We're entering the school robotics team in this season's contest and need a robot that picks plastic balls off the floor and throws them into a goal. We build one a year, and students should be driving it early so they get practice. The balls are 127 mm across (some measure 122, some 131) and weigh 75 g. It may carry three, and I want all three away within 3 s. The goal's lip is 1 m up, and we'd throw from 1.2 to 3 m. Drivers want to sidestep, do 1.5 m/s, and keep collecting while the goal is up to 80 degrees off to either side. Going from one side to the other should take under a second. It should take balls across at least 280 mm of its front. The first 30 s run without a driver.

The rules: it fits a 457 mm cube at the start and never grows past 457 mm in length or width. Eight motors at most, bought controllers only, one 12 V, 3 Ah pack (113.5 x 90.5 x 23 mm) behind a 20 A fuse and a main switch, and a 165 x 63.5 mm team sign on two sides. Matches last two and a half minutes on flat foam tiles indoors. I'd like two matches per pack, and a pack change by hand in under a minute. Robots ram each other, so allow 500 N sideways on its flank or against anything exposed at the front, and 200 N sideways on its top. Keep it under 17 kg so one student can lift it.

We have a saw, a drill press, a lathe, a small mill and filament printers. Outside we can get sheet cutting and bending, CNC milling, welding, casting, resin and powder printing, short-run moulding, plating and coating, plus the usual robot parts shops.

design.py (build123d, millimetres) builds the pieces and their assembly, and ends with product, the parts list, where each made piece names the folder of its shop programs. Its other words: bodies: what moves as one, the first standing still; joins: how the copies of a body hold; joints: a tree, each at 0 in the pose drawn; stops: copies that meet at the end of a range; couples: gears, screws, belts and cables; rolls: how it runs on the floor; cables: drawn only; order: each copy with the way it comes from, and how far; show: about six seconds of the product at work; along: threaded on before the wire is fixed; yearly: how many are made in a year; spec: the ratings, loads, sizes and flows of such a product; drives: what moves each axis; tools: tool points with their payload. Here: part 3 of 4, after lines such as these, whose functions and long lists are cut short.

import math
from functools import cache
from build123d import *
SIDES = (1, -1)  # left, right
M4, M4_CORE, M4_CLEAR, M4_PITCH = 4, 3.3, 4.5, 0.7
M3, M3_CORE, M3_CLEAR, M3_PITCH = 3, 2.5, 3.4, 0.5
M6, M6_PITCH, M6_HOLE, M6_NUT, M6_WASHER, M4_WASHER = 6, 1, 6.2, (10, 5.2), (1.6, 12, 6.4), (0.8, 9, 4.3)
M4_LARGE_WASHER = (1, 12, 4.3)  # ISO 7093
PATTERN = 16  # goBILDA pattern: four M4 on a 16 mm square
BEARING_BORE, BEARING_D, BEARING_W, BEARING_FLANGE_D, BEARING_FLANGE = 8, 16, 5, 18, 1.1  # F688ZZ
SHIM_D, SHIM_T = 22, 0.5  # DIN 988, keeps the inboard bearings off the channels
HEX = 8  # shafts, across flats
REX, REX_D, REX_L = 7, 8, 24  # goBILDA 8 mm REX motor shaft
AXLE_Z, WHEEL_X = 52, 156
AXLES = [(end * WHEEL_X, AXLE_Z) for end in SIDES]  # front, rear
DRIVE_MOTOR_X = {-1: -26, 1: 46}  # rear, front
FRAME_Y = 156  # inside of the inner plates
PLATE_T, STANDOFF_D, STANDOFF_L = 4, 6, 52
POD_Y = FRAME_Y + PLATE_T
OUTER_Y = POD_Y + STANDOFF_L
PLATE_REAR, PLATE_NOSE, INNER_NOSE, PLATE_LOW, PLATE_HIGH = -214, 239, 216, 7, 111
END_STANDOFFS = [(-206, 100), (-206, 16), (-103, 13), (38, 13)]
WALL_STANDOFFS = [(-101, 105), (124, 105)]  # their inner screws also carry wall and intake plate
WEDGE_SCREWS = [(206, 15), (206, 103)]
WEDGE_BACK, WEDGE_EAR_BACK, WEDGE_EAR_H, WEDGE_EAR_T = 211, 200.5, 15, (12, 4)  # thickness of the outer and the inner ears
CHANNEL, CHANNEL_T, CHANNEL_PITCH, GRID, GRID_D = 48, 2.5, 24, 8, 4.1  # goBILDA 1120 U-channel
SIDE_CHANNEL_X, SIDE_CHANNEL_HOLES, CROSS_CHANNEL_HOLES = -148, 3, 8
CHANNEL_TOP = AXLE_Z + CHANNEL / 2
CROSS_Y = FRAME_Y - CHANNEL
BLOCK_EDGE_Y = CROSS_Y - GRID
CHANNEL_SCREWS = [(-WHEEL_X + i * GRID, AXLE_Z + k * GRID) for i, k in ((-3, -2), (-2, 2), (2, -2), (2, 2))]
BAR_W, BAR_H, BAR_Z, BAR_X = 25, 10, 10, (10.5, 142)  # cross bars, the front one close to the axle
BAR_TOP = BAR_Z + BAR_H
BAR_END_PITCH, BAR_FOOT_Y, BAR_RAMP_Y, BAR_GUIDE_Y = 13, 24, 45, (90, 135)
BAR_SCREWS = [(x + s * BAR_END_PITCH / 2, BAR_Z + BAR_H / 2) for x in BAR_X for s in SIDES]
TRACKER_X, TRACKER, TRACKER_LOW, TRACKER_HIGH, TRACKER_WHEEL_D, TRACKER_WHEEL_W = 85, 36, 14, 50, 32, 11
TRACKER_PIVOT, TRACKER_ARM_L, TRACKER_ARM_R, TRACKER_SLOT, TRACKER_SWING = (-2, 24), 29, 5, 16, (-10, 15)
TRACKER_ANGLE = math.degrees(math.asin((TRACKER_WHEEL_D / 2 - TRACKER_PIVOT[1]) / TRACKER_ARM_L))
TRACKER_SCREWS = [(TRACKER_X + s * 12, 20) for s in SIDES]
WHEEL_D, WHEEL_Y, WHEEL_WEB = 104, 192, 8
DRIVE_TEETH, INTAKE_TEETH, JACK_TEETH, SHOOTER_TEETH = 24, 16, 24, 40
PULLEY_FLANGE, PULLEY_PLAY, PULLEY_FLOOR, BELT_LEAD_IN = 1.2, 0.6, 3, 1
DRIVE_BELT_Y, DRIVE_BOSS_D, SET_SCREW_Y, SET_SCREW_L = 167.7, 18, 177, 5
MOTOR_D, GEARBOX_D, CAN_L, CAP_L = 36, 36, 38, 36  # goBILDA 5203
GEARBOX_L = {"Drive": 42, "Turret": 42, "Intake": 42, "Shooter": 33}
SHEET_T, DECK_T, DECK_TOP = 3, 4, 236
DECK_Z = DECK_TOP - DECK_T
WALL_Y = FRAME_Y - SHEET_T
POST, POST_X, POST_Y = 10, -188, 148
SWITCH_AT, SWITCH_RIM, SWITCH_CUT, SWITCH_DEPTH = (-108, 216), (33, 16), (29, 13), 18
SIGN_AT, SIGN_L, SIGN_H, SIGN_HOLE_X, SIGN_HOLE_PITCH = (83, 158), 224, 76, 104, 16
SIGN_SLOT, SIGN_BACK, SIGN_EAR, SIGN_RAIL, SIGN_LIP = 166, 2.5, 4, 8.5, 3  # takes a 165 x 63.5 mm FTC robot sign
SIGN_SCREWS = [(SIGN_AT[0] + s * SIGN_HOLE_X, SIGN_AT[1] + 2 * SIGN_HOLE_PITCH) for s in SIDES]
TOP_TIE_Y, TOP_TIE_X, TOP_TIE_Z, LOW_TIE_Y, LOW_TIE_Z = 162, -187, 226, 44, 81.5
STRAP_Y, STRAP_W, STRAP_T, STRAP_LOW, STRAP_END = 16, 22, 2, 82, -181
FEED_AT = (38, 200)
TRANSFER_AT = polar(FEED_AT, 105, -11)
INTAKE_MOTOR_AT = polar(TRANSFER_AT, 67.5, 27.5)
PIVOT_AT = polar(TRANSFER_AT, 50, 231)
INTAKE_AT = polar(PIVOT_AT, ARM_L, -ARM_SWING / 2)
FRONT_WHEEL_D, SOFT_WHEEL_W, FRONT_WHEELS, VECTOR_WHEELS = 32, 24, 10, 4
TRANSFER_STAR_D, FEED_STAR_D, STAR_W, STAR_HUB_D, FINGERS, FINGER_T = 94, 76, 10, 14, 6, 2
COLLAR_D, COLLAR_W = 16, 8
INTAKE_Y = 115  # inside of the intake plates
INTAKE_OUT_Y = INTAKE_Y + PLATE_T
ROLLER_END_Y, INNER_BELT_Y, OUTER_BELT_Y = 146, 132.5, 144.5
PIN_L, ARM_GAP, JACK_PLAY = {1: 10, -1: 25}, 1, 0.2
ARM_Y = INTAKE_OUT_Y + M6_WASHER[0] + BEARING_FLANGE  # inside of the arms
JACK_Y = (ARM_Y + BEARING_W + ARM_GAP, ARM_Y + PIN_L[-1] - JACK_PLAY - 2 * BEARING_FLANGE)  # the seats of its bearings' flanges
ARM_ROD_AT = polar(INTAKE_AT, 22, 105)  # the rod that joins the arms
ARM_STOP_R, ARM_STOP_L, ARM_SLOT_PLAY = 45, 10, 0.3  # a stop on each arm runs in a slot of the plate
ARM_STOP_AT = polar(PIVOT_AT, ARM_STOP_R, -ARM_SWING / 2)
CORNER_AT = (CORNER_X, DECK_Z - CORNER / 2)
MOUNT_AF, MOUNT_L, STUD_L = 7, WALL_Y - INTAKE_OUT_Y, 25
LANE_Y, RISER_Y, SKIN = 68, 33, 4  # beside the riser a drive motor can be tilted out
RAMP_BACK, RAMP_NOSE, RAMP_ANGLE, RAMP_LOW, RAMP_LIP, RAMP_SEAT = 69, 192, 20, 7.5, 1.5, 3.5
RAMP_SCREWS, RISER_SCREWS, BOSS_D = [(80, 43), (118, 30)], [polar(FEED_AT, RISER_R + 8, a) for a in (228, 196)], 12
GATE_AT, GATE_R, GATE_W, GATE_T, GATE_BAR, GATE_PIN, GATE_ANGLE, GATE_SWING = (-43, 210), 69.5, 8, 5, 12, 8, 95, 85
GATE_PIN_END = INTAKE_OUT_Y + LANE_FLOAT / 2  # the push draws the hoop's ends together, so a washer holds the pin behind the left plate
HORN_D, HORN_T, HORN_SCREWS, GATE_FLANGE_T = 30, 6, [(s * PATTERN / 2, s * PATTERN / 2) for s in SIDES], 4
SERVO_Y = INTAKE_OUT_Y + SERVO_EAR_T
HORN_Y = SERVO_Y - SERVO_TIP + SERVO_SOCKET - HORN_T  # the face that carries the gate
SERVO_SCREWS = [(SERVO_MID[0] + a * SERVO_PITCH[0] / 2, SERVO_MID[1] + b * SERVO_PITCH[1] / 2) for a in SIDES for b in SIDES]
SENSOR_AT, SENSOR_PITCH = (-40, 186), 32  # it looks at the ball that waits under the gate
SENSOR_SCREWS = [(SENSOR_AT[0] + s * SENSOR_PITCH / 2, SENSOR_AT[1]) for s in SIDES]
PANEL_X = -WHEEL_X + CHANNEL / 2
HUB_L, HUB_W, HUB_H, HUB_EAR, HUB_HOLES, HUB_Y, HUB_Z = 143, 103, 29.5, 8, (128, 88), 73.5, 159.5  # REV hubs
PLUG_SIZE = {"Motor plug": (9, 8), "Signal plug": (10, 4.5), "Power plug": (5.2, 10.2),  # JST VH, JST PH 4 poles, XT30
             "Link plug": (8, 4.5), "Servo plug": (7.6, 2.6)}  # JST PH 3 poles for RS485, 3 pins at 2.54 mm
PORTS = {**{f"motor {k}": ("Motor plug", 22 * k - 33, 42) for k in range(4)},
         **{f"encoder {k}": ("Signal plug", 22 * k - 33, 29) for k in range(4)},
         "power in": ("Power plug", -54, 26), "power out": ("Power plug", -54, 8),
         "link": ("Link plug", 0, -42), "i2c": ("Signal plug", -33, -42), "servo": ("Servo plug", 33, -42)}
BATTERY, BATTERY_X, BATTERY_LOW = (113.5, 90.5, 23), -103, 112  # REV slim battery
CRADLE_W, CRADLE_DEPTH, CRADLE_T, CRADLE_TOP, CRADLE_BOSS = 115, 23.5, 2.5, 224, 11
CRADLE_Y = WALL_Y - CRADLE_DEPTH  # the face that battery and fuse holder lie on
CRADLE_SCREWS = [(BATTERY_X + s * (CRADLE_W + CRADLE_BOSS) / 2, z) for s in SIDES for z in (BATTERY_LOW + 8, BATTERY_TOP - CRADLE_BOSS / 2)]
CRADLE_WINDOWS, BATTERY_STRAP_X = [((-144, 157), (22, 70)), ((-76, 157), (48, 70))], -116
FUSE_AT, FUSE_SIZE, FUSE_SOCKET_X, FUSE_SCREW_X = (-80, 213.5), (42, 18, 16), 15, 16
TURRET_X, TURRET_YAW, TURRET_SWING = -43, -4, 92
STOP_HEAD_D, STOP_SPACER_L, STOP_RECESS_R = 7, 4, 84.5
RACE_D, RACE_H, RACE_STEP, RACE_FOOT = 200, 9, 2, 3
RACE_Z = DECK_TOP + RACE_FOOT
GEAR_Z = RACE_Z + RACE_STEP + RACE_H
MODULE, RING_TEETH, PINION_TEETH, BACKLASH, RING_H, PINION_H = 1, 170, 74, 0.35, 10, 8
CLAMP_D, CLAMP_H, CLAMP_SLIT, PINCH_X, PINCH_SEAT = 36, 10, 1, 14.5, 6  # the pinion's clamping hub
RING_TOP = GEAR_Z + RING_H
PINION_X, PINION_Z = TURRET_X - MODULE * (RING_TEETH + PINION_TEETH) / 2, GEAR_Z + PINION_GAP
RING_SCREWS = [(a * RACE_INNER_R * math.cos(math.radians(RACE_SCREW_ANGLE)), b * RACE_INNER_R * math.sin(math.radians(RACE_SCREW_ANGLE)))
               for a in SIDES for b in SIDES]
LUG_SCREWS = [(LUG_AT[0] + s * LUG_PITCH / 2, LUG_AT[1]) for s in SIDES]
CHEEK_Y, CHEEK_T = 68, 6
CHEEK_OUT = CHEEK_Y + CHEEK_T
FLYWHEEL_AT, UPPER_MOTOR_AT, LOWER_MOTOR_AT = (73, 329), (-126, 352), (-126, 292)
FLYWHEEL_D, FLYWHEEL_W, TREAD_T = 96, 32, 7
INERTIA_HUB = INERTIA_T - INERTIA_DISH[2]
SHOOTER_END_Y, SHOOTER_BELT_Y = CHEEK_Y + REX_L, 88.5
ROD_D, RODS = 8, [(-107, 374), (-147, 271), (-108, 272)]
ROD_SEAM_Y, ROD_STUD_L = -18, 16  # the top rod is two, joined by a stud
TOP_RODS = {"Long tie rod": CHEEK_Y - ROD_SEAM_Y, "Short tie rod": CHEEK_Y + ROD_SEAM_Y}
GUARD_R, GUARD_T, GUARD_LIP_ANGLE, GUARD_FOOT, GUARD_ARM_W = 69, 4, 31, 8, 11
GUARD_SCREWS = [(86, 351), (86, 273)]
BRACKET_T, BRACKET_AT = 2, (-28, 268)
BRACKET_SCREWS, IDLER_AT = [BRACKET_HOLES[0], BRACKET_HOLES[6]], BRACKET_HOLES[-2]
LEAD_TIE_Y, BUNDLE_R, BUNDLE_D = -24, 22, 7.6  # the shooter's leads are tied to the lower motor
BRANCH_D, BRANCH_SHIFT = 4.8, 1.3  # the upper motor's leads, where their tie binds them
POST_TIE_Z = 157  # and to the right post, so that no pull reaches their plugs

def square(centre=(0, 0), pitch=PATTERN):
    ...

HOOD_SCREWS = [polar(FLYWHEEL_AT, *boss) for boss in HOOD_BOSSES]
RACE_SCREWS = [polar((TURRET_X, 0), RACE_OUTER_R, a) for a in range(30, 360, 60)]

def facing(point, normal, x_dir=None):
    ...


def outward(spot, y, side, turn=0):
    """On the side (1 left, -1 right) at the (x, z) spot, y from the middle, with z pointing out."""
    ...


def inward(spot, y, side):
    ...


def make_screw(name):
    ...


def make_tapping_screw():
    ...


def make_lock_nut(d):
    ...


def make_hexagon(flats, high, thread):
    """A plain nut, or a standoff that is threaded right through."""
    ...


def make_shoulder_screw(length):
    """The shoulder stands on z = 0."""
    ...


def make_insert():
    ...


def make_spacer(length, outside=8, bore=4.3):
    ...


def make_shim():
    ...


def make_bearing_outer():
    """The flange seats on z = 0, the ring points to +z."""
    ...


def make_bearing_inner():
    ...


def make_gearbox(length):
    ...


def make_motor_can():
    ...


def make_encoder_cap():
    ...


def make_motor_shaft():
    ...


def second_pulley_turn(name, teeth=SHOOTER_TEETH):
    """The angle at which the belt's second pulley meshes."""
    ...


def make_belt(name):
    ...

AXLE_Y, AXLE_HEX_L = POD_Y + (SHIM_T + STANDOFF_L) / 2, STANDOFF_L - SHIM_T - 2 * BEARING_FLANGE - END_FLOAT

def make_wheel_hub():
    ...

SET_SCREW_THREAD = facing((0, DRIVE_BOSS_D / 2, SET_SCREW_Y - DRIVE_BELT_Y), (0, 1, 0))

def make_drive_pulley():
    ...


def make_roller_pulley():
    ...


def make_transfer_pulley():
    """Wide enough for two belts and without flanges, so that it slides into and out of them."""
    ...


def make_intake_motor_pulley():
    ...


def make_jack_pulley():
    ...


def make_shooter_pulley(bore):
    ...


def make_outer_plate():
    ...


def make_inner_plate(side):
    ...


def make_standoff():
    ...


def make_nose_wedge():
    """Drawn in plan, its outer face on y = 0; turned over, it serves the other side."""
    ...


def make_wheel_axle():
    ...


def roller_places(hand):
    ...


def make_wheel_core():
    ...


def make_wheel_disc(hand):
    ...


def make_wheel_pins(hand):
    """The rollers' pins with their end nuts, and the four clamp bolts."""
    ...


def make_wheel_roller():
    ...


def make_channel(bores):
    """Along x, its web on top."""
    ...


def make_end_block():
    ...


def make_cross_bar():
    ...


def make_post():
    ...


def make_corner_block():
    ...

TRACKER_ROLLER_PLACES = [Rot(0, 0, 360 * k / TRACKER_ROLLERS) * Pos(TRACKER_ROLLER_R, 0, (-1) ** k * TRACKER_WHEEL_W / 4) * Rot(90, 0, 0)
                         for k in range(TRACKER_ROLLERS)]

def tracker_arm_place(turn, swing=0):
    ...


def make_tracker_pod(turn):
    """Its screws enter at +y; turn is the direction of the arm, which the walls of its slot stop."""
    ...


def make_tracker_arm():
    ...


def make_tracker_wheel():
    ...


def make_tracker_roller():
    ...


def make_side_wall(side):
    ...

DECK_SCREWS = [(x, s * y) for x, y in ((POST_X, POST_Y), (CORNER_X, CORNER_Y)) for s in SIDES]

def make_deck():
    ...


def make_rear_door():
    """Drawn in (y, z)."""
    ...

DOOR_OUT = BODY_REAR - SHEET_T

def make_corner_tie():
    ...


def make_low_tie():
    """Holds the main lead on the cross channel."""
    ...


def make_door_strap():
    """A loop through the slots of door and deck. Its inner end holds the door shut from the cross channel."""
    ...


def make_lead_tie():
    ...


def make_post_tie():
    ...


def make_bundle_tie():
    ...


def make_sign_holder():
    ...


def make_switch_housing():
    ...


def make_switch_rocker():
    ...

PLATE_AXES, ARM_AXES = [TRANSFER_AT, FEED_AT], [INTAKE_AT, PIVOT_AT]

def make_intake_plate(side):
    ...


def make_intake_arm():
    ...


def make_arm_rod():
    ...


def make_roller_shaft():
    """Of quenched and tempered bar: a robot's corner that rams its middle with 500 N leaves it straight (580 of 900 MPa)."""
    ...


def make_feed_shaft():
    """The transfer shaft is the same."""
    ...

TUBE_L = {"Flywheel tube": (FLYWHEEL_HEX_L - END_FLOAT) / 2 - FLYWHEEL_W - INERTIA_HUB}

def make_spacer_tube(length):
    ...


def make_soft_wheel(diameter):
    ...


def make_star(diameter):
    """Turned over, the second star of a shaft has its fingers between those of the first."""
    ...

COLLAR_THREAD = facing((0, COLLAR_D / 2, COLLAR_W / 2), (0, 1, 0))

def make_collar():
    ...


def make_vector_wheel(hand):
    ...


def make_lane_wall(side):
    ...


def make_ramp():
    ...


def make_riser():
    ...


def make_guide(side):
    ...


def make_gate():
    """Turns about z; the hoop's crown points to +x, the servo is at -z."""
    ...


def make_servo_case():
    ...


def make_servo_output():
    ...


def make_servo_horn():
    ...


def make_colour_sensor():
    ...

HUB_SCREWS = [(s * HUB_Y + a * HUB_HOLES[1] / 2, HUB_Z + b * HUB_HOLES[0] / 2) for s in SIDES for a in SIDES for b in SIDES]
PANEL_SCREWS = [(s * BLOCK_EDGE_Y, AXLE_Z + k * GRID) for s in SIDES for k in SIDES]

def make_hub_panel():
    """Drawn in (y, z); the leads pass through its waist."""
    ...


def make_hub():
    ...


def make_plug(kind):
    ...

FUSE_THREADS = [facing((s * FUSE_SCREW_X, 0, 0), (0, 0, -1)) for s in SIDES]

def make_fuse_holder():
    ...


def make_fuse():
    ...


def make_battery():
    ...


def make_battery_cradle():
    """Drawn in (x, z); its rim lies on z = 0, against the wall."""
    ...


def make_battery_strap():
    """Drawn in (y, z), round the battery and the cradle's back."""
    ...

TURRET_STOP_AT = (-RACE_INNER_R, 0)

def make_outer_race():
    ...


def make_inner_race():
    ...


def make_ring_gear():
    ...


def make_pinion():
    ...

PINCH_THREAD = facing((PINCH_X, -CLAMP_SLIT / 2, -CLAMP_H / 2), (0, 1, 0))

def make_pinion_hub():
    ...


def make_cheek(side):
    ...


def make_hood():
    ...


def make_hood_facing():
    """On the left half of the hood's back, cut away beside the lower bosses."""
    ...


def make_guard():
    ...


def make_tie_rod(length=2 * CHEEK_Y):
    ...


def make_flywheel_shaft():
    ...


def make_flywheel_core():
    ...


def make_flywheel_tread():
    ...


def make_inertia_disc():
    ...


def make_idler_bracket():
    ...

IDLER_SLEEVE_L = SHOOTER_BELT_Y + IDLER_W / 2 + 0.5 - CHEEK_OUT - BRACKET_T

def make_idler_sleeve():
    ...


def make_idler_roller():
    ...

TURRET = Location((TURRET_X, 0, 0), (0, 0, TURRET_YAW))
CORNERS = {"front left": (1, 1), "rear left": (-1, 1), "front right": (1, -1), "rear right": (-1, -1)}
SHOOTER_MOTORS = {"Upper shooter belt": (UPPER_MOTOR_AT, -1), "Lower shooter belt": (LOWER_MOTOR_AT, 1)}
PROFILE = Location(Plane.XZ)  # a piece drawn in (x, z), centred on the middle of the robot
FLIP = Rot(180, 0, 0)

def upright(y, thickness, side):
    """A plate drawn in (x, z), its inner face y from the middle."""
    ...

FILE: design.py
def outer(spots, y, sides=SIDES, turn=0):
    return [outward(spot, y, s, turn) for s in sides for spot in spots]


def inner(spots, y, sides=SIDES):
    return [inward(spot, y, s) for s in sides for spot in spots]


def above(spots, z):
    return [Pos(*spot, z) for spot in spots]


def below(spots, z):
    return [Pos(*spot, z) * FLIP for spot in spots]


def ahead(spots, x, way=1):
    return [facing((x, *spot), (way, 0, 0), (0, way, 0)) for spot in spots]


def on_turret(places):
    return [TURRET * place for place in places]


def hand_of(end, side):
    return -end * side  # the top rollers form an X


def wheel_place(end, side):
    return facing((end * WHEEL_X, side * WHEEL_Y, AXLE_Z), (0, 1, 0), (0, 0, -1))


def hub_place(side):
    return facing((PANEL_X, side * HUB_Y, HUB_Z), (-1, 0, 0), (0, 0, side))


def port(side, name):
    return hub_place(side) * Pos(*PORTS[name][1:], HUB_H)


DRIVE_MOTORS = [(DRIVE_MOTOR_X[end], AXLE_Z) for end in SIDES]
FOOT_SCREWS = [(BAR_X[0], s * BAR_FOOT_Y) for s in SIDES]
DRIVE_PULLEYS = [outward(spot, DRIVE_BELT_Y, side, 90 + 90 * side) for side in SIDES for spot in DRIVE_MOTORS]  # their set screws on top
COLLARS = [outward(spot, STAR_W, side, 90 + 90 * side) for side in SIDES for spot in PLATE_AXES]
ROLLER_TURN, INTAKE_MOTOR_TURN = (second_pulley_turn(belt, INTAKE_TEETH) for belt in ("Intake belt", "Motor belt"))
INTAKE_BELTS = {"Motor belt": INNER_BELT_Y, "Feed belt": OUTER_BELT_Y, "Transfer belt": -INNER_BELT_Y, "Intake belt": -OUTER_BELT_Y}
FRONT_WHEEL_Y = [SOFT_WHEEL_W * (k - (FRONT_WHEELS - 1) / 2) for k in range(FRONT_WHEELS)]
TRACKER_Y = FRAME_Y - TRACKER / 2
TRACKERS = {"Forward": (Pos(TRACKER_X, TRACKER_Y, 0), 0), "Sideways": (Location((TRACKER_X, -TRACKER_Y, 0), (0, 0, 180)), -90)}
TRACKER_ARMS = {way: pod * tracker_arm_place(turn) for way, (pod, turn) in TRACKERS.items()}
TRACKER_WHEELS = {way: arm * Pos(TRACKER_ARM_L, 0, 0) * Rot(0, 0, 90 + TRACKER_ANGLE) for way, arm in TRACKER_ARMS.items()}
GATE_PLACE = outward(GATE_AT, 0, 1, GATE_ANGLE)
FUSE_PLACE = outward(FUSE_AT, CRADLE_Y, 1)
USED_PORTS = {1: ["motor 0", "motor 1", "motor 2", "motor 3", "encoder 0", "encoder 1", "encoder 2", "encoder 3", "power in", "link"],
              -1: ["motor 0", "motor 1", "motor 2", "motor 3", "encoder 0", "encoder 1", "encoder 2", "encoder 3", "power in", "power out", "link", "i2c", "servo"]}

PINION_TURN = 180 / PINION_TEETH - (TURRET_YAW % (360 / RING_TEETH)) * RING_TEETH / PINION_TEETH
PINION_PLACE = Location((PINION_X, 0, PINION_Z), (0, 0, 180 + PINION_TURN))
BUNDLE_RISE = [Vector(LOWER_MOTOR_AT[0] - x, y, LOWER_MOTOR_AT[1] + z) for x, y, z in ((BUNDLE_R, LEAD_TIE_Y + 12, 0), (24, 14, 29))]
BRANCH = [(TURRET * Pos(corner)).position for corner in BUNDLE_RISE]
LAY = Vector(1, -2, 1.5)  # leads lie side by side square to this
# the face of each motor, its leads turned the way they leave
MOTOR_FACES = {
    "Drive": [outward((DRIVE_MOTOR_X[end], AXLE_Z), FRAME_Y, side, 90 + 90 * end) for end, side in CORNERS.values()],
    "Turret": [Location((PINION_X, 0, DECK_Z), (0, 0, 90))],
    "Intake": [outward(INTAKE_MOTOR_AT, INTAKE_Y, 1, -90)],
    "Shooter": on_turret(outward(spot, CHEEK_Y, side, 90 * side) for spot, side in SHOOTER_MOTORS.values()),
}

AT = {
    # frame
    "Cross channel": [Location((-WHEEL_X, 0, AXLE_Z), (0, 0, 90))],
    "Side channel": [Pos(SIDE_CHANNEL_X, s * (FRAME_Y - CHANNEL / 2), AXLE_Z) for s in SIDES],
    "End block": [Location((-WHEEL_X, s * CROSS_Y, AXLE_Z), (0, 0, 90 - 90 * s)) for s in SIDES],
    "Block top screw": above([(-WHEEL_X + a * GRID, s * BLOCK_EDGE_Y) for s in SIDES for a in SIDES], CHANNEL_TOP),
    "Block face screw": outer(square(AXLES[1], 2 * PATTERN), CROSS_Y + CHANNEL_T),
    "Post": above(DECK_SCREWS[:2], CHANNEL_TOP),
    "Post screw": below(DECK_SCREWS[:2], CHANNEL_TOP - CHANNEL_T),
    "Channel screw": outer(CHANNEL_SCREWS, POD_Y),
    "Channel nut": inner(CHANNEL_SCREWS, FRAME_Y - CHANNEL_T),
    "Cross bar": [Pos(x, 0, BAR_Z + BAR_H / 2) for x in BAR_X],
    "Bar screw": outer(BAR_SCREWS, POD_Y),
    **{f"{way} tracker pod": [pod] for way, (pod, _) in TRACKERS.items()},
    **{f"{way} tracker wheel": [wheel] for way, wheel in TRACKER_WHEELS.items()},
    "Tracker arm": list(TRACKER_ARMS.values()),
    "Tracker roller": [wheel * place for wheel in TRACKER_WHEELS.values() for place in TRACKER_ROLLER_PLACES],
    "Tracker screw": outer(TRACKER_SCREWS, POD_Y),
    # drive pods
    "Left inner plate": [upright(FRAME_Y, PLATE_T, 1)],
    "Right inner plate": [upright(FRAME_Y, PLATE_T, -1)],
    "Outer plate": [upright(OUTER_Y, PLATE_T, s) for s in SIDES],
    "Standoff": outer(END_STANDOFFS + WALL_STANDOFFS, POD_Y + STANDOFF_L / 2),
    "Standoff screw": inner(END_STANDOFFS, FRAME_Y),
    "Outer plate screw": outer(END_STANDOFFS + WALL_STANDOFFS + WEDGE_SCREWS, OUTER_Y + PLATE_T),
    "Nose wedge": [Location((0, s * OUTER_Y, (PLATE_LOW + PLATE_HIGH) / 2), (90 + 90 * s, 0, 0)) for s in SIDES],
    "Wedge insert": outer(WEDGE_SCREWS, OUTER_Y),
    "Wedge nut": outer(WEDGE_SCREWS, POD_Y + WEDGE_EAR_T[1], turn=90),
    "Wedge screw": inner(WEDGE_SCREWS, FRAME_Y),
    "Drive motor screw": outer([spot for motor in DRIVE_MOTORS for spot in square(motor)], POD_Y),
    "Drive motor shaft": outer(DRIVE_MOTORS, FRAME_Y),
    "Drive pulley": DRIVE_PULLEYS,
    "Drive set screw": [pulley * SET_SCREW_THREAD * Pos(0, 0, (REX - DRIVE_BOSS_D) / 2 + SET_SCREW_L) for pulley in DRIVE_PULLEYS],
    "Drive pulley washer": outer(DRIVE_MOTORS, FRAME_Y + REX_L),
    "Drive pulley screw": outer(DRIVE_MOTORS, FRAME_Y + REX_L + M4_WASHER[0]),
    "Front drive belt": [Pos(0, s * DRIVE_BELT_Y, 0) * PROFILE for s in SIDES],
    "Rear drive belt": [Pos(0, s * DRIVE_BELT_Y, 0) * PROFILE for s in SIDES],
    "Bearing shim": outer(AXLES, POD_Y),
    "Inboard bearing": inner(AXLES, POD_Y + SHIM_T),
    "Outboard bearing": outer(AXLES, OUTER_Y),
    "Wheel axle": outer(AXLES, AXLE_Y),
    "Wheel hub": outer(AXLES, DRIVE_BELT_Y),
    "Hub insert": outer([spot for axle in AXLES for spot in square(axle)], WHEEL_Y - WHEEL_WEB / 2),
    "Wheel screw": outer([spot for axle in AXLES for spot in square(axle)], WHEEL_Y + WHEEL_WEB / 2),
    "Wheel core": [wheel_place(*corner) for corner in CORNERS.values()],
    "Wheel roller": [wheel_place(*corner) * place for corner in CORNERS.values() for place in roller_places(hand_of(*corner))],
    **{f"{name} wheel {part}": [wheel_place(*corner) * turn for corner in CORNERS.values() if hand_of(*corner) == hand for turn in turns]
       for name, hand in (("Left-hand", -1), ("Right-hand", 1)) for part, turns in (("disc", (Location(), FLIP)), ("pins", (Location(),)))},
    # motors
    **{f"{name} motor gearbox": faces for name, faces in MOTOR_FACES.items()},
    **{f"{name} motor can": [face * Pos(0, 0, -GEARBOX_L[name]) for face in faces] for name, faces in MOTOR_FACES.items()},
    **{f"{name} motor encoder": [face * Pos(0, 0, -GEARBOX_L[name] - CAN_L) for face in faces] for name, faces in MOTOR_FACES.items()},
    # ball lane
    "Ramp": [PROFILE],
    "Riser": [PROFILE],
    "Ramp insert": outer(RAMP_SCREWS, LANE_Y),
    "Riser insert": outer(RISER_SCREWS, RISER_Y) + below(FOOT_SCREWS, BAR_TOP),
    "Left lane wall": [upright(LANE_Y, SHEET_T, 1)],
    "Right lane wall": [upright(LANE_Y, SHEET_T, -1)],
    "Ramp screw": outer(RAMP_SCREWS, LANE_Y + SHEET_T),
    "Riser spacer": outer(RISER_SCREWS, RISER_Y),
    "Riser screw": outer(RISER_SCREWS, LANE_Y + SHEET_T),
    "Foot screw": below(FOOT_SCREWS, BAR_Z),
    "Ramp foot screw": above([(BAR_X[1], s * BAR_RAMP_Y) for s in SIDES], BAR_TOP + RAMP_SEAT),
    "Left guide": [Pos(0, 0, BAR_TOP)],
    "Right guide": [Pos(0, 0, BAR_TOP)],
    "Guide screw": above([(BAR_X[1], s * y) for s in SIDES for y in BAR_GUIDE_Y], BAR_TOP + SKIN),
    "Gate": [GATE_PLACE],
    "Servo horn": [GATE_PLACE * Pos(0, 0, -HORN_Y)],
    "Horn screw": [GATE_PLACE * Pos(0, 0, -HORN_Y)],
    "Gate screw": [GATE_PLACE * place for place in above(HORN_SCREWS, GATE_FLANGE_T - HORN_Y)],
    "Gate washer": [GATE_PLACE * Pos(0, 0, GATE_PIN_END)],
    "Gate pin screw": [GATE_PLACE * Pos(0, 0, GATE_PIN_END + M4_LARGE_WASHER[0])],
    "Servo case": [facing((GATE_AT[0], -SERVO_Y, GATE_AT[1]), (0, 1, 0), (-1, 0, 0))],
    "Servo output": [GATE_PLACE * Pos(0, 0, -SERVO_Y)],
    "Servo screw": inner(SERVO_SCREWS, INTAKE_Y, [-1]),
    "Servo nut": outer(SERVO_SCREWS, SERVO_Y, [-1], 90),
    "Colour sensor": outer([SENSOR_AT], LANE_Y + SHEET_T, [-1]),
    "Sensor screw": inner(SENSOR_SCREWS, LANE_Y, [-1]),
    "Sensor nut": outer(SENSOR_SCREWS, LANE_Y + SHEET_T + 3, [-1]),
    # intake
    "Left intake plate": [upright(INTAKE_Y, PLATE_T, 1)],
    "Right intake plate": [upright(INTAKE_Y, PLATE_T, -1)],
    "Intake bearing": outer(PLATE_AXES, INTAKE_Y),
    "Intake arm": [upright(ARM_Y, PLATE_T, s) for s in SIDES],
    "Arm bearing": outer(ARM_AXES, ARM_Y),
    "Jack pin": outer([PIVOT_AT], INTAKE_OUT_Y + M6_WASHER[0], [-1]),
    "Arm pin": outer([PIVOT_AT], INTAKE_OUT_Y, [1]),
    "Pin washer": outer([PIVOT_AT], INTAKE_OUT_Y, [-1]),
    "Pin nut": inner([PIVOT_AT], INTAKE_Y),
    "Arm washer": inner([PIVOT_AT], JACK_Y[0] - BEARING_FLANGE, [-1]),
    "Jack pulley": outer([PIVOT_AT], INNER_BELT_Y, [-1]),
    "Jack bearing": [outward(PIVOT_AT, JACK_Y[0], -1), inward(PIVOT_AT, JACK_Y[1], -1)],
    "Arm rod": outer([ARM_ROD_AT], 0, [1]),
    "Arm screw": outer([ARM_ROD_AT], ARM_Y + PLATE_T),
    "Arm stop": inner([ARM_STOP_AT], ARM_Y),
    "Arm stop screw": inner([ARM_STOP_AT], ARM_Y - ARM_STOP_L),
    "Arm stop nut": outer([ARM_STOP_AT], ARM_Y + PLATE_T),
    "Roller shaft": outer([INTAKE_AT], 0, [1], ROLLER_TURN),
    "Feed shaft": outer(PLATE_AXES, 0, [1]),
    "Left vector wheel": [outward(INTAKE_AT, y, 1, ROLLER_TURN) for y in FRONT_WHEEL_Y[-VECTOR_WHEELS:]],
    "Right vector wheel": [outward(INTAKE_AT, y, 1, ROLLER_TURN) for y in FRONT_WHEEL_Y[:VECTOR_WHEELS]],
    "Intake wheel": [outward(INTAKE_AT, y, 1, ROLLER_TURN) for y in FRONT_WHEEL_Y[VECTOR_WHEELS:-VECTOR_WHEELS]],
    "Transfer star": outer([TRANSFER_AT], 0),
    "Feed star": outer([FEED_AT], 0),
    "Star collar": COLLARS,
    "Collar screw": [collar * COLLAR_THREAD for collar in COLLARS],
    "Roller pulley": [outward(INTAKE_AT, OUTER_BELT_Y, -1, ROLLER_TURN), outward(FEED_AT, OUTER_BELT_Y, 1)],
    "Transfer pulley": outer([TRANSFER_AT], OUTER_BELT_Y),
    "Intake motor pulley": outer([INTAKE_MOTOR_AT], INNER_BELT_Y, [1], INTAKE_MOTOR_TURN),
    "Intake pulley screw": [outward(spot, y + PULLEY_FLOOR, side) for spot, y, side in (
        (INTAKE_AT, ROLLER_END_Y, -1), (FEED_AT, ROLLER_END_Y, 1), *[(TRANSFER_AT, ROLLER_END_Y, s) for s in SIDES], (INTAKE_MOTOR_AT, INTAKE_Y + REX_L, 1))],
    "Intake motor shaft": outer([INTAKE_MOTOR_AT], INTAKE_Y, [1], INTAKE_MOTOR_TURN),
    "Intake motor screw": outer(square(INTAKE_MOTOR_AT), INTAKE_OUT_Y, [1]),
    **{name: [Pos(0, y, 0) * PROFILE] for name, y in INTAKE_BELTS.items()},
    "Corner block": outer([CORNER_AT], INTAKE_OUT_Y),
    "Corner screw": inner([CORNER_AT], INTAKE_Y),
    "Intake mount stud": inner(WALL_STANDOFFS, (WALL_Y + POD_Y - STUD_L) / 2),
    "Intake spacer": inner(WALL_STANDOFFS, WALL_Y),
    "Intake mount screw": inner(WALL_STANDOFFS, INTAKE_Y),
    # body
    "Left wall": [upright(WALL_Y, SHEET_T, 1)],
    "Right wall": [upright(WALL_Y, SHEET_T, -1)],
    "Sign holder": [facing((SIGN_AT[0], s * FRAME_Y, SIGN_AT[1]), (0, s, 0), (-s, 0, 0)) for s in SIDES],
    "Sign screw": outer(SIGN_SCREWS, FRAME_Y + SIGN_EAR),
    "Sign nut": inner(SIGN_SCREWS, WALL_Y),
    "Switch housing": outer([SWITCH_AT], FRAME_Y, [-1]),
    "Switch rocker": outer([SWITCH_AT], FRAME_Y, [-1]),
    "Deck": [Pos(0, 0, DECK_Z)],
    "Deck screw": above(DECK_SCREWS, DECK_TOP),
    "Rear door": ahead([(0, 0)], DOOR_OUT),
    "Corner tie": [Pos(0, s * TOP_TIE_Y, 0) * PROFILE for s in SIDES],
    "Low tie": [Pos(0, LOW_TIE_Y, 0) * PROFILE],
    "Door strap": [Pos(0, STRAP_Y, 0) * PROFILE],
    # electrics
    "Hub panel": ahead([(0, 0)], PANEL_X),
    "Panel screw": ahead(PANEL_SCREWS, PANEL_X + PLATE_T),
    "Control hub": [hub_place(1)],
    "Expansion hub": [hub_place(-1)],
    "Hub screw": ahead(HUB_SCREWS, PANEL_X - HUB_EAR, -1),
    "Fuse holder screw": [FUSE_PLACE * place * Pos(0, 0, CRADLE_T) for place in FUSE_THREADS],
    "Fuse holder": [FUSE_PLACE],
    "Fuse": [FUSE_PLACE * Pos(0, 0, FUSE_SIZE[2])],
    **{kind: [port(s, name) for s in SIDES for name in USED_PORTS[s] if PORTS[name][0] == kind] for kind in PLUG_SIZE},
    "Fuse plug": [FUSE_PLACE * Pos(s * FUSE_SOCKET_X, 0, FUSE_SIZE[2]) for s in SIDES],
    "Battery": outer([(BATTERY_X, BATTERY_LOW + BATTERY[1] / 2)], CRADLE_Y, [1]),
    "Battery cradle": [Pos(0, WALL_Y, 0) * PROFILE],
    "Cradle insert": outer(CRADLE_SCREWS, WALL_Y, [1]),
    "Cradle screw": outer(CRADLE_SCREWS, FRAME_Y, [1]),
    "Battery strap": ahead([(0, 0)], BATTERY_STRAP_X),
    "Post tie": [Pos(POST_X, -POST_Y, POST_TIE_Z)],
    # turret
    "Outer race": [Pos(TURRET_X, 0, RACE_Z)],
    "Inner race": [TURRET * Pos(0, 0, RACE_Z + RACE_STEP)],
    "Race spacer": above(RACE_SCREWS, DECK_TOP),
    "Race screw": below(RACE_SCREWS, DECK_Z),
    "Turret motor screw": above(square((PINION_X, 0)), DECK_TOP),
    "Turret motor shaft": [Location((PINION_X, 0, DECK_Z), (0, 0, PINION_TURN))],
    "Pinion": [PINION_PLACE],
    "Pinion hub": [PINION_PLACE],
    "Pinch screw": [PINION_PLACE * PINCH_THREAD * Pos(0, 0, PINCH_SEAT + CLAMP_SLIT / 2)],
    "Pinion screw": [PINION_PLACE * place for place in above(square(), PINION_H)],
    "Turret stop spacer": on_turret(below([TURRET_STOP_AT], RACE_Z + RACE_STEP)),
    "Turret stop screw": on_turret(below([TURRET_STOP_AT], RACE_Z + RACE_STEP - STOP_SPACER_L)),
    "Ring gear": [TURRET * Pos(0, 0, GEAR_Z)],
    "Ring screw": on_turret(above(RING_SCREWS[2:], RING_TOP)),
    "Lug insert": on_turret(outer(LUG_SCREWS, CHEEK_Y)),
    "Guard": [TURRET * PROFILE],
    "Guard foot screw": on_turret(above(RING_SCREWS[:2], RING_TOP + GUARD_FOOT)),
    "Guard insert": on_turret(outer(GUARD_SCREWS, CHEEK_Y)),
    "Left cheek": [TURRET * upright(CHEEK_Y, CHEEK_T, 1)],
    "Right cheek": [TURRET * upright(CHEEK_Y, CHEEK_T, -1)],
    "Hood": [TURRET * PROFILE],
    "Hood facing": [TURRET * PROFILE],
    "Hood insert": on_turret(outer(HOOD_SCREWS, CHEEK_Y)),
    "Tie rod": on_turret(outer(RODS[1:], 0, [1])),
    **{name: on_turret(outer(RODS[:1], CHEEK_Y - length / 2, [side])) for (name, length), side in zip(TOP_RODS.items(), SIDES)},
    "Rod stud": on_turret(outer(RODS[:1], ROD_STUD_L / 2 - ROD_SEAM_Y, [-1])),
    "Cheek screw": on_turret(outer(RODS + HOOD_SCREWS + GUARD_SCREWS + LUG_SCREWS, CHEEK_OUT)),
    "Shooter motor screw": on_turret(place for spot, side in SHOOTER_MOTORS.values() for place in outer(square(spot), CHEEK_OUT, [side])),
    **{name: on_turret(outward(spot, y, side, second_pulley_turn(belt)) for belt, (spot, side) in SHOOTER_MOTORS.items())
       for name, y in (("Shooter motor shaft", CHEEK_Y), ("Shooter motor pulley", SHOOTER_BELT_Y), ("Shooter pulley screw", SHOOTER_END_Y + PULLEY_FLOOR))},
    **{belt: [TURRET * Pos(0, side * SHOOTER_BELT_Y, 0) * PROFILE] for belt, (_, side) in SHOOTER_MOTORS.items()},
    "Flywheel bearing": on_turret(outer([FLYWHEEL_AT], CHEEK_Y)),
    "Flywheel shaft": on_turret(outer([FLYWHEEL_AT], 0, [1])),
    "Flywheel core": on_turret(outer([FLYWHEEL_AT], FLYWHEEL_W / 2)),
    "Flywheel tread": on_turret(outer([FLYWHEEL_AT], FLYWHEEL_W / 2)),
    "Inertia disc": on_turret(outer([FLYWHEEL_AT], FLYWHEEL_W)),
    "Flywheel tube": on_turret(outer([FLYWHEEL_AT], FLYWHEEL_W + INERTIA_HUB)),
    "Flywheel pulley": on_turret(outer([FLYWHEEL_AT], SHOOTER_BELT_Y)),
    "Flywheel screw": on_turret(outer([FLYWHEEL_AT], SHOOTER_END_Y + PULLEY_FLOOR)),
    "Lead tie": [TURRET * Pos(LOWER_MOTOR_AT[0], LEAD_TIE_Y, LOWER_MOTOR_AT[1]) * PROFILE],
    "Bundle tie": [facing(0.3 * BRANCH[0] + 0.7 * BRANCH[1], BRANCH[1] - BRANCH[0], (BRANCH[1] - BRANCH[0]).cross(LAY)) * Pos(0, -BRANCH_SHIFT, 0)],
    "Idler bracket": [TURRET * upright(CHEEK_OUT, BRACKET_T, -1)],
    "Bracket screw": on_turret(inner(BRACKET_SCREWS, CHEEK_Y, [-1])),
    "Bracket nut": on_turret(outer(BRACKET_SCREWS, CHEEK_OUT + BRACKET_T, [-1])),
    "Idler sleeve": on_turret(outer([IDLER_AT], CHEEK_OUT + BRACKET_T, [-1])),
    "Idler roller": on_turret(outer([IDLER_AT], SHOOTER_BELT_Y, [-1])),
    "Idler screw": on_turret(inner([IDLER_AT], CHEEK_OUT, [-1])),
    "Idler nut": on_turret(outer([IDLER_AT], CHEEK_OUT + BRACKET_T + IDLER_SLEEVE_L, [-1])),
}
BEARINGS = ("Inboard bearing", "Outboard bearing", "Intake bearing", "Arm bearing", "Jack bearing", "Flywheel bearing")
AT.update({f"{name} ring": AT[name] for name in BEARINGS})

# Screws and studs that end in metal without a lock nut are set with medium threadlocker.
# Pulleys take their torque on flats; their end screws only keep them on. Where the drive reverses, a set screw or a clamp takes up the play.
SCREWS = {
    "Block top screw": "ISO7380 M4x10", "Block face screw": "ISO4762 M4x10", "Post screw": "ISO4762 M4x10",
    "Channel screw": "ISO10642 M4x14", "Bar screw": "ISO10642 M4x14", "Tracker screw": "ISO10642 M4x12",
    "Standoff screw": "ISO4762 M4x12", "Outer plate screw": "ISO4762 M4x12", "Wedge screw": "ISO10642 M4x16",
    "Drive motor screw": "ISO10642 M4x12", "Drive pulley screw": "ISO4762 M4x10", "Wheel screw": "ISO4762 M4x16",
    "Ramp screw": "ISO4762 M4x10", "Riser screw": "ISO4762 M4x45", "Foot screw": "ISO7380 M4x16", "Guide screw": "ISO4762 M4x12",
    "Servo screw": "ISO7380 M3x12", "Horn screw": "ISO7380 M3x8", "Gate screw": "ISO4762 M4x10", "Sensor screw": "ISO7380 M3x12",
    "Intake pulley screw": "ISO7380 M4x10", "Intake motor screw": "ISO10642 M4x12", "Arm screw": "ISO7380 M4x12",
    "Corner screw": "ISO4762 M4x12", "Intake mount screw": "ISO4762 M4x12", "Sign screw": "ISO7380 M4x14", "Deck screw": "ISO7380 M4x12",
    "Panel screw": "ISO4762 M4x14", "Hub screw": "ISO7380 M3x12", "Fuse holder screw": "ISO7380 M4x10",
    "Cradle screw": "ISO7380 M4x10", "Race screw": "ISO10642 M4x14", "Turret motor screw": "ISO10642 M4x12", "Pinch screw": "ISO4762 M4x14",
    "Pinion screw": "ISO10642 M4x16", "Ring screw": "ISO7380 M4x16", "Guard foot screw": "ISO4762 M4x25", "Cheek screw": "ISO4762 M4x14",
    "Shooter motor screw": "ISO4762 M4x14", "Shooter pulley screw": "ISO7380 M4x10", "Flywheel screw": "ISO7380 M4x10",
    "Bracket screw": "ISO7380 M4x14", "Idler screw": "ISO7380 M4x25", "Ramp foot screw": "ISO7380 M4x12", "Arm stop screw": "ISO4762 M4x20",
    "Turret stop screw": "ISO4762 M4x12", "Drive set screw": f"ISO4026 M4x{SET_SCREW_L}", "Intake mount stud": f"ISO4026 M4x{STUD_L}",
    "Rod stud": f"ISO4026 M4x{ROD_STUD_L}", "Collar screw": f"ISO4026 M4x{(COLLAR_D - HEX) // 2}",
}
NUTS = {"Channel nut": 4, "Wedge nut": 4, "Sign nut": 4, "Bracket nut": 4, "Idler nut": 4, "Arm stop nut": 4, "Servo nut": 3, "Sensor nut": 3}
INSERTS = {"Wedge insert": "Nose wedge", "Hub insert": "Wheel hub", "Ramp insert": "Ramp", "Riser insert": "Riser",
           "Lug insert": "Ring gear", "Guard insert": "Guard", "Hood insert": "Hood", "Cradle insert": "Battery cradle"}


if __name__ == "__main__":
    assembly = Compound(children=[
        *[at * make_channel(CROSS_CHANNEL_HOLES) for at in AT["Cross channel"]],  # Cross channel
        *[at * make_channel(SIDE_CHANNEL_HOLES) for at in AT["Side channel"]],  # Side channel
        *[at * make_end_block() for at in AT["End block"]],  # End block
        *[at * make_screw(SCREWS["Block top screw"]) for at in AT["Block top screw"]],  # Block top screw
        *[at * make_screw(SCREWS["Block face screw"]) for at in AT["Block face screw"]],  # Block face screw
        *[at * make_post() for at in AT["Post"]],  # Post
        *[at * make_screw(SCREWS["Post screw"]) for at in AT["Post screw"]],  # Post screw
        *[at * make_screw(SCREWS["Channel screw"]) for at in AT["Channel screw"]],  # Channel screw
        *[at * make_lock_nut(M4) for at in AT["Channel nut"]],  # Channel nut
        *[at * make_cross_bar() for at in AT["Cross bar"]],  # Cross bar
        *[at * make_screw(SCREWS["Bar screw"]) for at in AT["Bar screw"]],  # Bar screw
        *[at * make_tracker_pod(TRACKERS["Forward"][1]) for at in AT["Forward tracker pod"]],  # Forward tracker pod
        *[at * make_tracker_pod(TRACKERS["Sideways"][1]) for at in AT["Sideways tracker pod"]],  # Sideways tracker pod
        *[at * make_tracker_arm() for at in AT["Tracker arm"]],  # Tracker arm
        *[at * make_tracker_wheel() for at in AT["Forward tracker wheel"]],  # Forward tracker wheel
        *[at * make_tracker_wheel() for at in AT["Sideways tracker wheel"]],  # Sideways tracker wheel
        *[at * make_tracker_roller() for at in AT["Tracker roller"]],  # Tracker roller
        *[at * make_screw(SCREWS["Tracker screw"]) for at in AT["Tracker screw"]],  # Tracker screw
        *[at * make_inner_plate(1) for at in AT["Left inner plate"]],  # Left inner plate
        *[at * make_inner_plate(-1) for at in AT["Right inner plate"]],  # Right inner plate
        *[at * make_outer_plate() for at in AT["Outer plate"]],  # Outer plate
        *[at * make_standoff() for at in AT["Standoff"]],  # Standoff
        *[at * make_screw(SCREWS["Standoff screw"]) for at in AT["Standoff screw"]],  # Standoff screw
        *[at * make_screw(SCREWS["Outer plate screw"]) for at in AT["Outer plate screw"]],  # Outer plate screw
        *[at * make_nose_wedge() for at in AT["Nose wedge"]],  # Nose wedge
        *[at * make_insert() for at in AT["Wedge insert"]],  # Wedge insert
        *[at * make_screw(SCREWS["Wedge screw"]) for at in AT["Wedge screw"]],  # Wedge screw
        *[at * make_lock_nut(M4) for at in AT["Wedge nut"]],  # Wedge nut
        *[at * make_screw(SCREWS["Drive motor screw"]) for at in AT["Drive motor screw"]],  # Drive motor screw
        *[at * make_motor_shaft() for at in AT["Drive motor shaft"]],  # Drive motor shaft
        *[at * make_drive_pulley() for at in AT["Drive pulley"]],  # Drive pulley
        *[at * make_screw(SCREWS["Drive set screw"]) for at in AT["Drive set screw"]],  # Drive set screw
        *[at * make_spacer(*M4_WASHER) for at in AT["Drive pulley washer"]],  # Drive pulley washer
        *[at * make_screw(SCREWS["Drive pulley screw"]) for at in AT["Drive pulley screw"]],  # Drive pulley screw
        *[at * make_belt("Front drive belt") for at in AT["Front drive belt"]],  # Front drive belt
        *[at * make_belt("Rear drive belt") for at in AT["Rear drive belt"]],  # Rear drive belt
        *[at * make_shim() for at in AT["Bearing shim"]],  # Bearing shim
        *[at * make_bearing_outer() for at in AT["Inboard bearing"]],  # Inboard bearing
        *[at * make_bearing_outer() for at in AT["Outboard bearing"]],  # Outboard bearing
        *[at * make_wheel_axle() for at in AT["Wheel axle"]],  # Wheel axle
        *[at * make_wheel_hub() for at in AT["Wheel hub"]],  # Wheel hub
        *[at * make_insert() for at in AT["Hub insert"]],  # Hub insert
        *[at * make_screw(SCREWS["Wheel screw"]) for at in AT["Wheel screw"]],  # Wheel screw
        *[at * make_wheel_core() for at in AT["Wheel core"]],  # Wheel core
        *[at * make_wheel_roller() for at in AT["Wheel roller"]],  # Wheel roller
        *[at * make_wheel_disc(-1) for at in AT["Left-hand wheel disc"]],  # Left-hand wheel disc
        *[at * make_wheel_pins(-1) for at in AT["Left-hand wheel pins"]],  # Left-hand wheel pins
        *[at * make_wheel_disc(1) for at in AT["Right-hand wheel disc"]],  # Right-hand wheel disc
        *[at * make_wheel_pins(1) for at in AT["Right-hand wheel pins"]],  # Right-hand wheel pins
        *[at * make_gearbox(GEARBOX_L["Drive"]) for at in AT["Drive motor gearbox"]],  # Drive motor gearbox
        *[at * make_gearbox(GEARBOX_L["Turret"]) for at in AT["Turret motor gearbox"]],  # Turret motor gearbox
        *[at * make_gearbox(GEARBOX_L["Intake"]) for at in AT["Intake motor gearbox"]],  # Intake motor gearbox
        *[at * make_gearbox(GEARBOX_L["Shooter"]) for at in AT["Shooter motor gearbox"]],  # Shooter motor gearbox
        *[at * make_motor_can() for at in AT["Drive motor can"]],  # Drive motor can
        *[at * make_motor_can() for at in AT["Turret motor can"]],  # Turret motor can
        *[at * make_motor_can() for at in AT["Intake motor can"]],  # Intake motor can
        *[at * make_motor_can() for at in AT["Shooter motor can"]],  # Shooter motor can
        *[at * make_encoder_cap() for at in AT["Drive motor encoder"]],  # Drive motor encoder
        *[at * make_encoder_cap() for at in AT["Turret motor encoder"]],  # Turret motor encoder
        *[at * make_encoder_cap() for at in AT["Intake motor encoder"]],  # Intake motor encoder
        *[at * make_encoder_cap() for at in AT["Shooter motor encoder"]],  # Shooter motor encoder

        *[at * make_ramp() for at in AT["Ramp"]],  # Ramp
        *[at * make_riser() for at in AT["Riser"]],  # Riser
        *[at * make_insert() for at in AT["Ramp insert"]],  # Ramp insert
        *[at * make_insert() for at in AT["Riser insert"]],  # Riser insert
        *[at * make_lane_wall(1) for at in AT["Left lane wall"]],  # Left lane wall
        *[at * make_lane_wall(-1) for at in AT["Right lane wall"]],  # Right lane wall
        *[at * make_screw(SCREWS["Ramp screw"]) for at in AT["Ramp screw"]],  # Ramp screw
        *[at * make_spacer(LANE_Y - RISER_Y) for at in AT["Riser spacer"]],  # Riser spacer
        *[at * make_screw(SCREWS["Riser screw"]) for at in AT["Riser screw"]],  # Riser screw
        *[at * make_screw(SCREWS["Foot screw"]) for at in AT["Foot screw"]],  # Foot screw
        *[at * make_screw(SCREWS["Ramp foot screw"]) for at in AT["Ramp foot screw"]],  # Ramp foot screw
        *[at * make_guide(1) for at in AT["Left guide"]],  # Left guide
        *[at * make_guide(-1) for at in AT["Right guide"]],  # Right guide
        *[at * make_screw(SCREWS["Guide screw"]) for at in AT["Guide screw"]],  # Guide screw
        *[at * make_gate() for at in AT["Gate"]],  # Gate
        *[at * make_servo_horn() for at in AT["Servo horn"]],  # Servo horn
        *[at * make_screw(SCREWS["Horn screw"]) for at in AT["Horn screw"]],  # Horn screw
        *[at * make_screw(SCREWS["Gate screw"]) for at in AT["Gate screw"]],  # Gate screw
        *[at * make_spacer(*M4_LARGE_WASHER) for at in AT["Gate washer"]],  # Gate washer
        *[at * make_tapping_screw() for at in AT["Gate pin screw"]],  # Gate pin screw
        *[at * make_servo_case() for at in AT["Servo case"]],  # Servo case
        *[at * make_servo_output() for at in AT["Servo output"]],  # Servo output
        *[at * make_screw(SCREWS["Servo screw"]) for at in AT["Servo screw"]],  # Servo screw
        *[at * make_lock_nut(M3) for at in AT["Servo nut"]],  # Servo nut
        *[at * make_colour_sensor() for at in AT["Colour sensor"]],  # Colour sensor
        *[at * make_screw(SCREWS["Sensor screw"]) for at in AT["Sensor screw"]],  # Sensor screw
        *[at * make_lock_nut(M3) for at in AT["Sensor nut"]],  # Sensor nut
        *[at * make_intake_plate(1) for at in AT["Left intake plate"]],  # Left intake plate
        *[at * make_intake_plate(-1) for at in AT["Right intake plate"]],  # Right intake plate
        *[at * make_bearing_outer() for at in AT["Intake bearing"]],  # Intake bearing
        *[at * make_intake_arm() for at in AT["Intake arm"]],  # Intake arm
        *[at * make_bearing_outer() for at in AT["Arm bearing"]],  # Arm bearing
        *[at * make_shoulder_screw(PIN_L[-1]) for at in AT["Jack pin"]],  # Jack pin
        *[at * make_shoulder_screw(PIN_L[1]) for at in AT["Arm pin"]],  # Arm pin
        *[at * make_spacer(*M6_WASHER) for at in AT["Pin washer"]],  # Pin washer
        *[at * make_hexagon(*M6_NUT, M6) for at in AT["Pin nut"]],  # Pin nut
        *[at * make_jack_pulley() for at in AT["Jack pulley"]],  # Jack pulley
        *[at * make_bearing_outer() for at in AT["Jack bearing"]],  # Jack bearing
        *[at * make_spacer(ARM_GAP, 10, BEARING_BORE + 0.1) for at in AT["Arm washer"]],  # Arm washer
        *[at * make_arm_rod() for at in AT["Arm rod"]],  # Arm rod
        *[at * make_spacer(ARM_STOP_L) for at in AT["Arm stop"]],  # Arm stop
        *[at * make_screw(SCREWS["Arm stop screw"]) for at in AT["Arm stop screw"]],  # Arm stop screw
        *[at * make_lock_nut(M4) for at in AT["Arm stop nut"]],  # Arm stop nut
        *[at * make_screw(SCREWS["Arm screw"]) for at in AT["Arm screw"]],  # Arm screw
        *[at * make_roller_shaft() for at in AT["Roller shaft"]],  # Roller shaft
        *[at * make_feed_shaft() for at in AT["Feed shaft"]],  # Feed shaft
        *[at * make_vector_wheel(1) for at in AT["Left vector wheel"]],  # Left vector wheel
        *[at * make_vector_wheel(-1) for at in AT["Right vector wheel"]],  # Right vector wheel
        *[at * make_soft_wheel(FRONT_WHEEL_D) for at in AT["Intake wheel"]],  # Intake wheel
        *[at * make_star(TRANSFER_STAR_D) for at in AT["Transfer star"]],  # Transfer star
        *[at * make_star(FEED_STAR_D) for at in AT["Feed star"]],  # Feed star
        *[at * make_collar() for at in AT["Star collar"]],  # Star collar
        *[at * make_screw(SCREWS["Collar screw"]) for at in AT["Collar screw"]],  # Collar screw
        *[at * make_roller_pulley() for at in AT["Roller pulley"]],  # Roller pulley
        *[at * make_transfer_pulley() for at in AT["Transfer pulley"]],  # Transfer pulley
        *[at * make_intake_motor_pulley() for at in AT["Intake motor pulley"]],  # Intake motor pulley
        *[at * make_screw(SCREWS["Intake pulley screw"]) for at in AT["Intake pulley screw"]],  # Intake pulley screw
        *[at * make_motor_shaft() for at in AT["Intake motor shaft"]],  # Intake motor shaft
        *[at * make_screw(SCREWS["Intake motor screw"]) for at in AT["Intake motor screw"]],  # Intake motor screw
        *[at * make_belt("Intake belt") for at in AT["Intake belt"]],  # Intake belt
        *[at * make_belt("Transfer belt") for at in AT["Transfer belt"]],  # Transfer belt
        *[at * make_belt("Feed belt") for at in AT["Feed belt"]],  # Feed belt
        *[at * make_belt("Motor belt") for at in AT["Motor belt"]],  # Motor belt
        *[at * make_corner_block() for at in AT["Corner block"]],  # Corner block
        *[at * make_screw(SCREWS["Corner screw"]) for at in AT["Corner screw"]],  # Corner screw
        *[at * make_screw(SCREWS["Intake mount stud"]) for at in AT["Intake mount stud"]],  # Intake mount stud
        *[at * make_hexagon(MOUNT_AF, MOUNT_L, M4) for at in AT["Intake spacer"]],  # Intake spacer
        *[at * make_screw(SCREWS["Intake mount screw"]) for at in AT["Intake mount screw"]],  # Intake mount screw
        *[at * make_side_wall(1) for at in AT["Left wall"]],  # Left wall
        *[at * make_side_wall(-1) for at in AT["Right wall"]],  # Right wall
        *[at * make_sign_holder() for at in AT["Sign holder"]],  # Sign holder
        *[at * make_screw(SCREWS["Sign screw"]) for at in AT["Sign screw"]],  # Sign screw
        *[at * make_lock_nut(M4) for at in AT["Sign nut"]],  # Sign nut
        *[at * make_switch_housing() for at in AT["Switch housing"]],  # Switch housing
        *[at * make_switch_rocker() for at in AT["Switch rocker"]],  # Switch rocker
        *[at * make_deck() for at in AT["Deck"]],  # Deck
        *[at * make_screw(SCREWS["Deck screw"]) for at in AT["Deck screw"]],  # Deck screw
        *[at * make_rear_door() for at in AT["Rear door"]],  # Rear door
        *[at * make_corner_tie() for at in AT["Corner tie"]],  # Corner tie
        *[at * make_low_tie() for at in AT["Low tie"]],  # Low tie
        *[at * make_door_strap() for at in AT["Door strap"]],  # Door strap
        *[at * make_hub_panel() for at in AT["Hub panel"]],  # Hub panel
        *[at * make_screw(SCREWS["Panel screw"]) for at in AT["Panel screw"]],  # Panel screw
        *[at * make_hub() for at in AT["Control hub"]],  # Control hub
        *[at * make_hub() for at in AT["Expansion hub"]],  # Expansion hub
        *[at * make_screw(SCREWS["Hub screw"]) for at in AT["Hub screw"]],  # Hub screw
        *[at * make_screw(SCREWS["Fuse holder screw"]) for at in AT["Fuse holder screw"]],  # Fuse holder screw
        *[at * make_fuse_holder() for at in AT["Fuse holder"]],  # Fuse holder
        *[at * make_fuse() for at in AT["Fuse"]],  # Fuse
        *[at * make_plug("Motor plug") for at in AT["Motor plug"]],  # Motor plug
        *[at * make_plug("Signal plug") for at in AT["Signal plug"]],  # Signal plug
        *[at * make_plug("Power plug") for at in AT["Power plug"]],  # Power plug
        *[at * make_plug("Link plug") for at in AT["Link plug"]],  # Link plug
        *[at * make_plug("Servo plug") for at in AT["Servo plug"]],  # Servo plug
        *[at * make_plug("Power plug") for at in AT["Fuse plug"]],  # Fuse plug
        *[at * make_battery() for at in AT["Battery"]],  # Battery
        *[at * make_battery_cradle() for at in AT["Battery cradle"]],  # Battery cradle
        *[at * make_insert() for at in AT["Cradle insert"]],  # Cradle insert
        *[at * make_screw(SCREWS["Cradle screw"]) for at in AT["Cradle screw"]],  # Cradle screw
        *[at * make_battery_strap() for at in AT["Battery strap"]],  # Battery strap
        *[at * make_post_tie() for at in AT["Post tie"]],  # Post tie
        *[at * make_outer_race() for at in AT["Outer race"]],  # Outer race
        *[at * make_inner_race() for at in AT["Inner race"]],  # Inner race
        *[at * make_spacer(RACE_FOOT) for at in AT["Race spacer"]],  # Race spacer
        *[at * make_screw(SCREWS["Race screw"]) for at in AT["Race screw"]],  # Race screw
        *[at * make_screw(SCREWS["Turret motor screw"]) for at in AT["Turret motor screw"]],  # Turret motor screw
        *[at * make_motor_shaft() for at in AT["Turret motor shaft"]],  # Turret motor shaft
        *[at * make_pinion() for at in AT["Pinion"]],  # Pinion
        *[at * make_pinion_hub() for at in AT["Pinion hub"]],  # Pinion hub
        *[at * make_screw(SCREWS["Pinch screw"]) for at in AT["Pinch screw"]],  # Pinch screw
        *[at * make_screw(SCREWS["Pinion screw"]) for at in AT["Pinion screw"]],  # Pinion screw
        *[at * make_spacer(STOP_SPACER_L) for at in AT["Turret stop spacer"]],  # Turret stop spacer
        *[at * make_screw(SCREWS["Turret stop screw"]) for at in AT["Turret stop screw"]],  # Turret stop screw
        *[at * make_ring_gear() for at in AT["Ring gear"]],  # Ring gear
        *[at * make_screw(SCREWS["Ring screw"]) for at in AT["Ring screw"]],  # Ring screw
        *[at * make_insert() for at in AT["Lug insert"]],  # Lug insert
        *[at * make_guard() for at in AT["Guard"]],  # Guard
        *[at * make_screw(SCREWS["Guard foot screw"]) for at in AT["Guard foot screw"]],  # Guard foot screw
        *[at * make_insert() for at in AT["Guard insert"]],  # Guard insert
        *[at * make_cheek(1) for at in AT["Left cheek"]],  # Left cheek
        *[at * make_cheek(-1) for at in AT["Right cheek"]],  # Right cheek
        *[at * make_hood() for at in AT["Hood"]],  # Hood
        *[at * make_hood_facing() for at in AT["Hood facing"]],  # Hood facing
        *[at * make_insert() for at in AT["Hood insert"]],  # Hood insert
        *[at * make_tie_rod() for at in AT["Tie rod"]],  # Tie rod
        *[at * make_tie_rod(TOP_RODS["Long tie rod"]) for at in AT["Long tie rod"]],  # Long tie rod
        *[at * make_tie_rod(TOP_RODS["Short tie rod"]) for at in AT["Short tie rod"]],  # Short tie rod
        *[at * make_screw(SCREWS["Rod stud"]) for at in AT["Rod stud"]],  # Rod stud
        *[at * make_screw(SCREWS["Cheek screw"]) for at in AT["Cheek screw"]],  # Cheek screw
        *[at * make_screw(SCREWS["Shooter motor screw"]) for at in AT["Shooter motor screw"]],  # Shooter motor screw
        *[at * make_motor_shaft() for at in AT["Shooter motor shaft"]],  # Shooter motor shaft
        *[at * make_shooter_pulley("rex") for at in AT["Shooter motor pulley"]],  # Shooter motor pulley
        *[at * make_screw(SCREWS["Shooter pulley screw"]) for at in AT["Shooter pulley screw"]],  # Shooter pulley screw
        *[at * make_belt("Upper shooter belt") for at in AT["Upper shooter belt"]],  # Upper shooter belt
        *[at * make_belt("Lower shooter belt") for at in AT["Lower shooter belt"]],  # Lower shooter belt
        *[at * make_bearing_outer() for at in AT["Flywheel bearing"]],  # Flywheel bearing
        *[at * make_flywheel_shaft() for at in AT["Flywheel shaft"]],  # Flywheel shaft
        *[at * make_flywheel_core() for at in AT["Flywheel core"]],  # Flywheel core
        *[at * make_flywheel_tread() for at in AT["Flywheel tread"]],  # Flywheel tread
        *[at * make_inertia_disc() for at in AT["Inertia disc"]],  # Inertia disc
        *[at * make_spacer_tube(TUBE_L["Flywheel tube"]) for at in AT["Flywheel tube"]],  # Flywheel tube
        *[at * make_shooter_pulley("flats") for at in AT["Flywheel pulley"]],  # Flywheel pulley
        *[at * make_screw(SCREWS["Flywheel screw"]) for at in AT["Flywheel screw"]],  # Flywheel screw
        *[at * make_lead_tie() for at in AT["Lead tie"]],  # Lead tie
        *[at * make_bundle_tie() for at in AT["Bundle tie"]],  # Bundle tie
        *[at * make_idler_bracket() for at in AT["Idler bracket"]],  # Idler bracket
        *[at * make_screw(SCREWS["Bracket screw"]) for at in AT["Bracket screw"]],  # Bracket screw
        *[at * make_lock_nut(M4) for at in AT["Bracket nut"]],  # Bracket nut
        *[at * make_idler_sleeve() for at in AT["Idler sleeve"]],  # Idler sleeve
        *[at * make_idler_roller() for at in AT["Idler roller"]],  # Idler roller
        *[at * make_screw(SCREWS["Idler screw"]) for at in AT["Idler screw"]],  # Idler screw
        *[at * make_lock_nut(M4) for at in AT["Idler nut"]],  # Idler nut
        *[at * make_bearing_inner() for at in AT["Inboard bearing ring"]],  # Inboard bearing ring
        *[at * make_bearing_inner() for at in AT["Outboard bearing ring"]],  # Outboard bearing ring
        *[at * make_bearing_inner() for at in AT["Intake bearing ring"]],  # Intake bearing ring
        *[at * make_bearing_inner() for at in AT["Arm bearing ring"]],  # Arm bearing ring
        *[at * make_bearing_inner() for at in AT["Jack bearing ring"]],  # Jack bearing ring
        *[at * make_bearing_inner() for at in AT["Flywheel bearing ring"]],  # Flywheel bearing ring
    ])


# ================================================================ names of copies
PLACE = {f"{name}-{k + 1}": place for name, places in AT.items() for k, place in enumerate(places)}


def every(*names):
    return [f"{name}-{k + 1}" for name in names for k in range(len(AT[name]))]


def on_side(side, *names):
    return [copy for copy in every(*names) if PLACE[copy].position.Y * side > 0]


def at_corner(corner, *names):
    end, side = CORNERS[corner]
    return [copy for copy in on_side(side, *names) if PLACE[copy].position.X * end > 0]


def on_axis(spot, *names):
    return [copy for copy in every(*names) if math.dist(spot, tuple(PLACE[copy].position)[::2]) < 1]


def nearest(copy, name):
    return min(every(name), key=lambda other: (PLACE[other].position - PLACE[copy].position).length)


def axis_of(place):
    return [round(v, 5) for v in Plane(place).z_dir]


def sided(side, name):
    return f"{'Left' if side > 0 else 'Right'} {name}-1"


# ================================================================ pieces
def made(name, material, finish, folder=None):
    return {name: {"folder": folder or name.lower().replace(" ", "_"), "material": material, "finish": finish}}


def bought(name, sold_as, material, finish, grams, **more):
    return {name: {"bought": sold_as, "material": material, "finish": finish, "grams": grams, **more}}
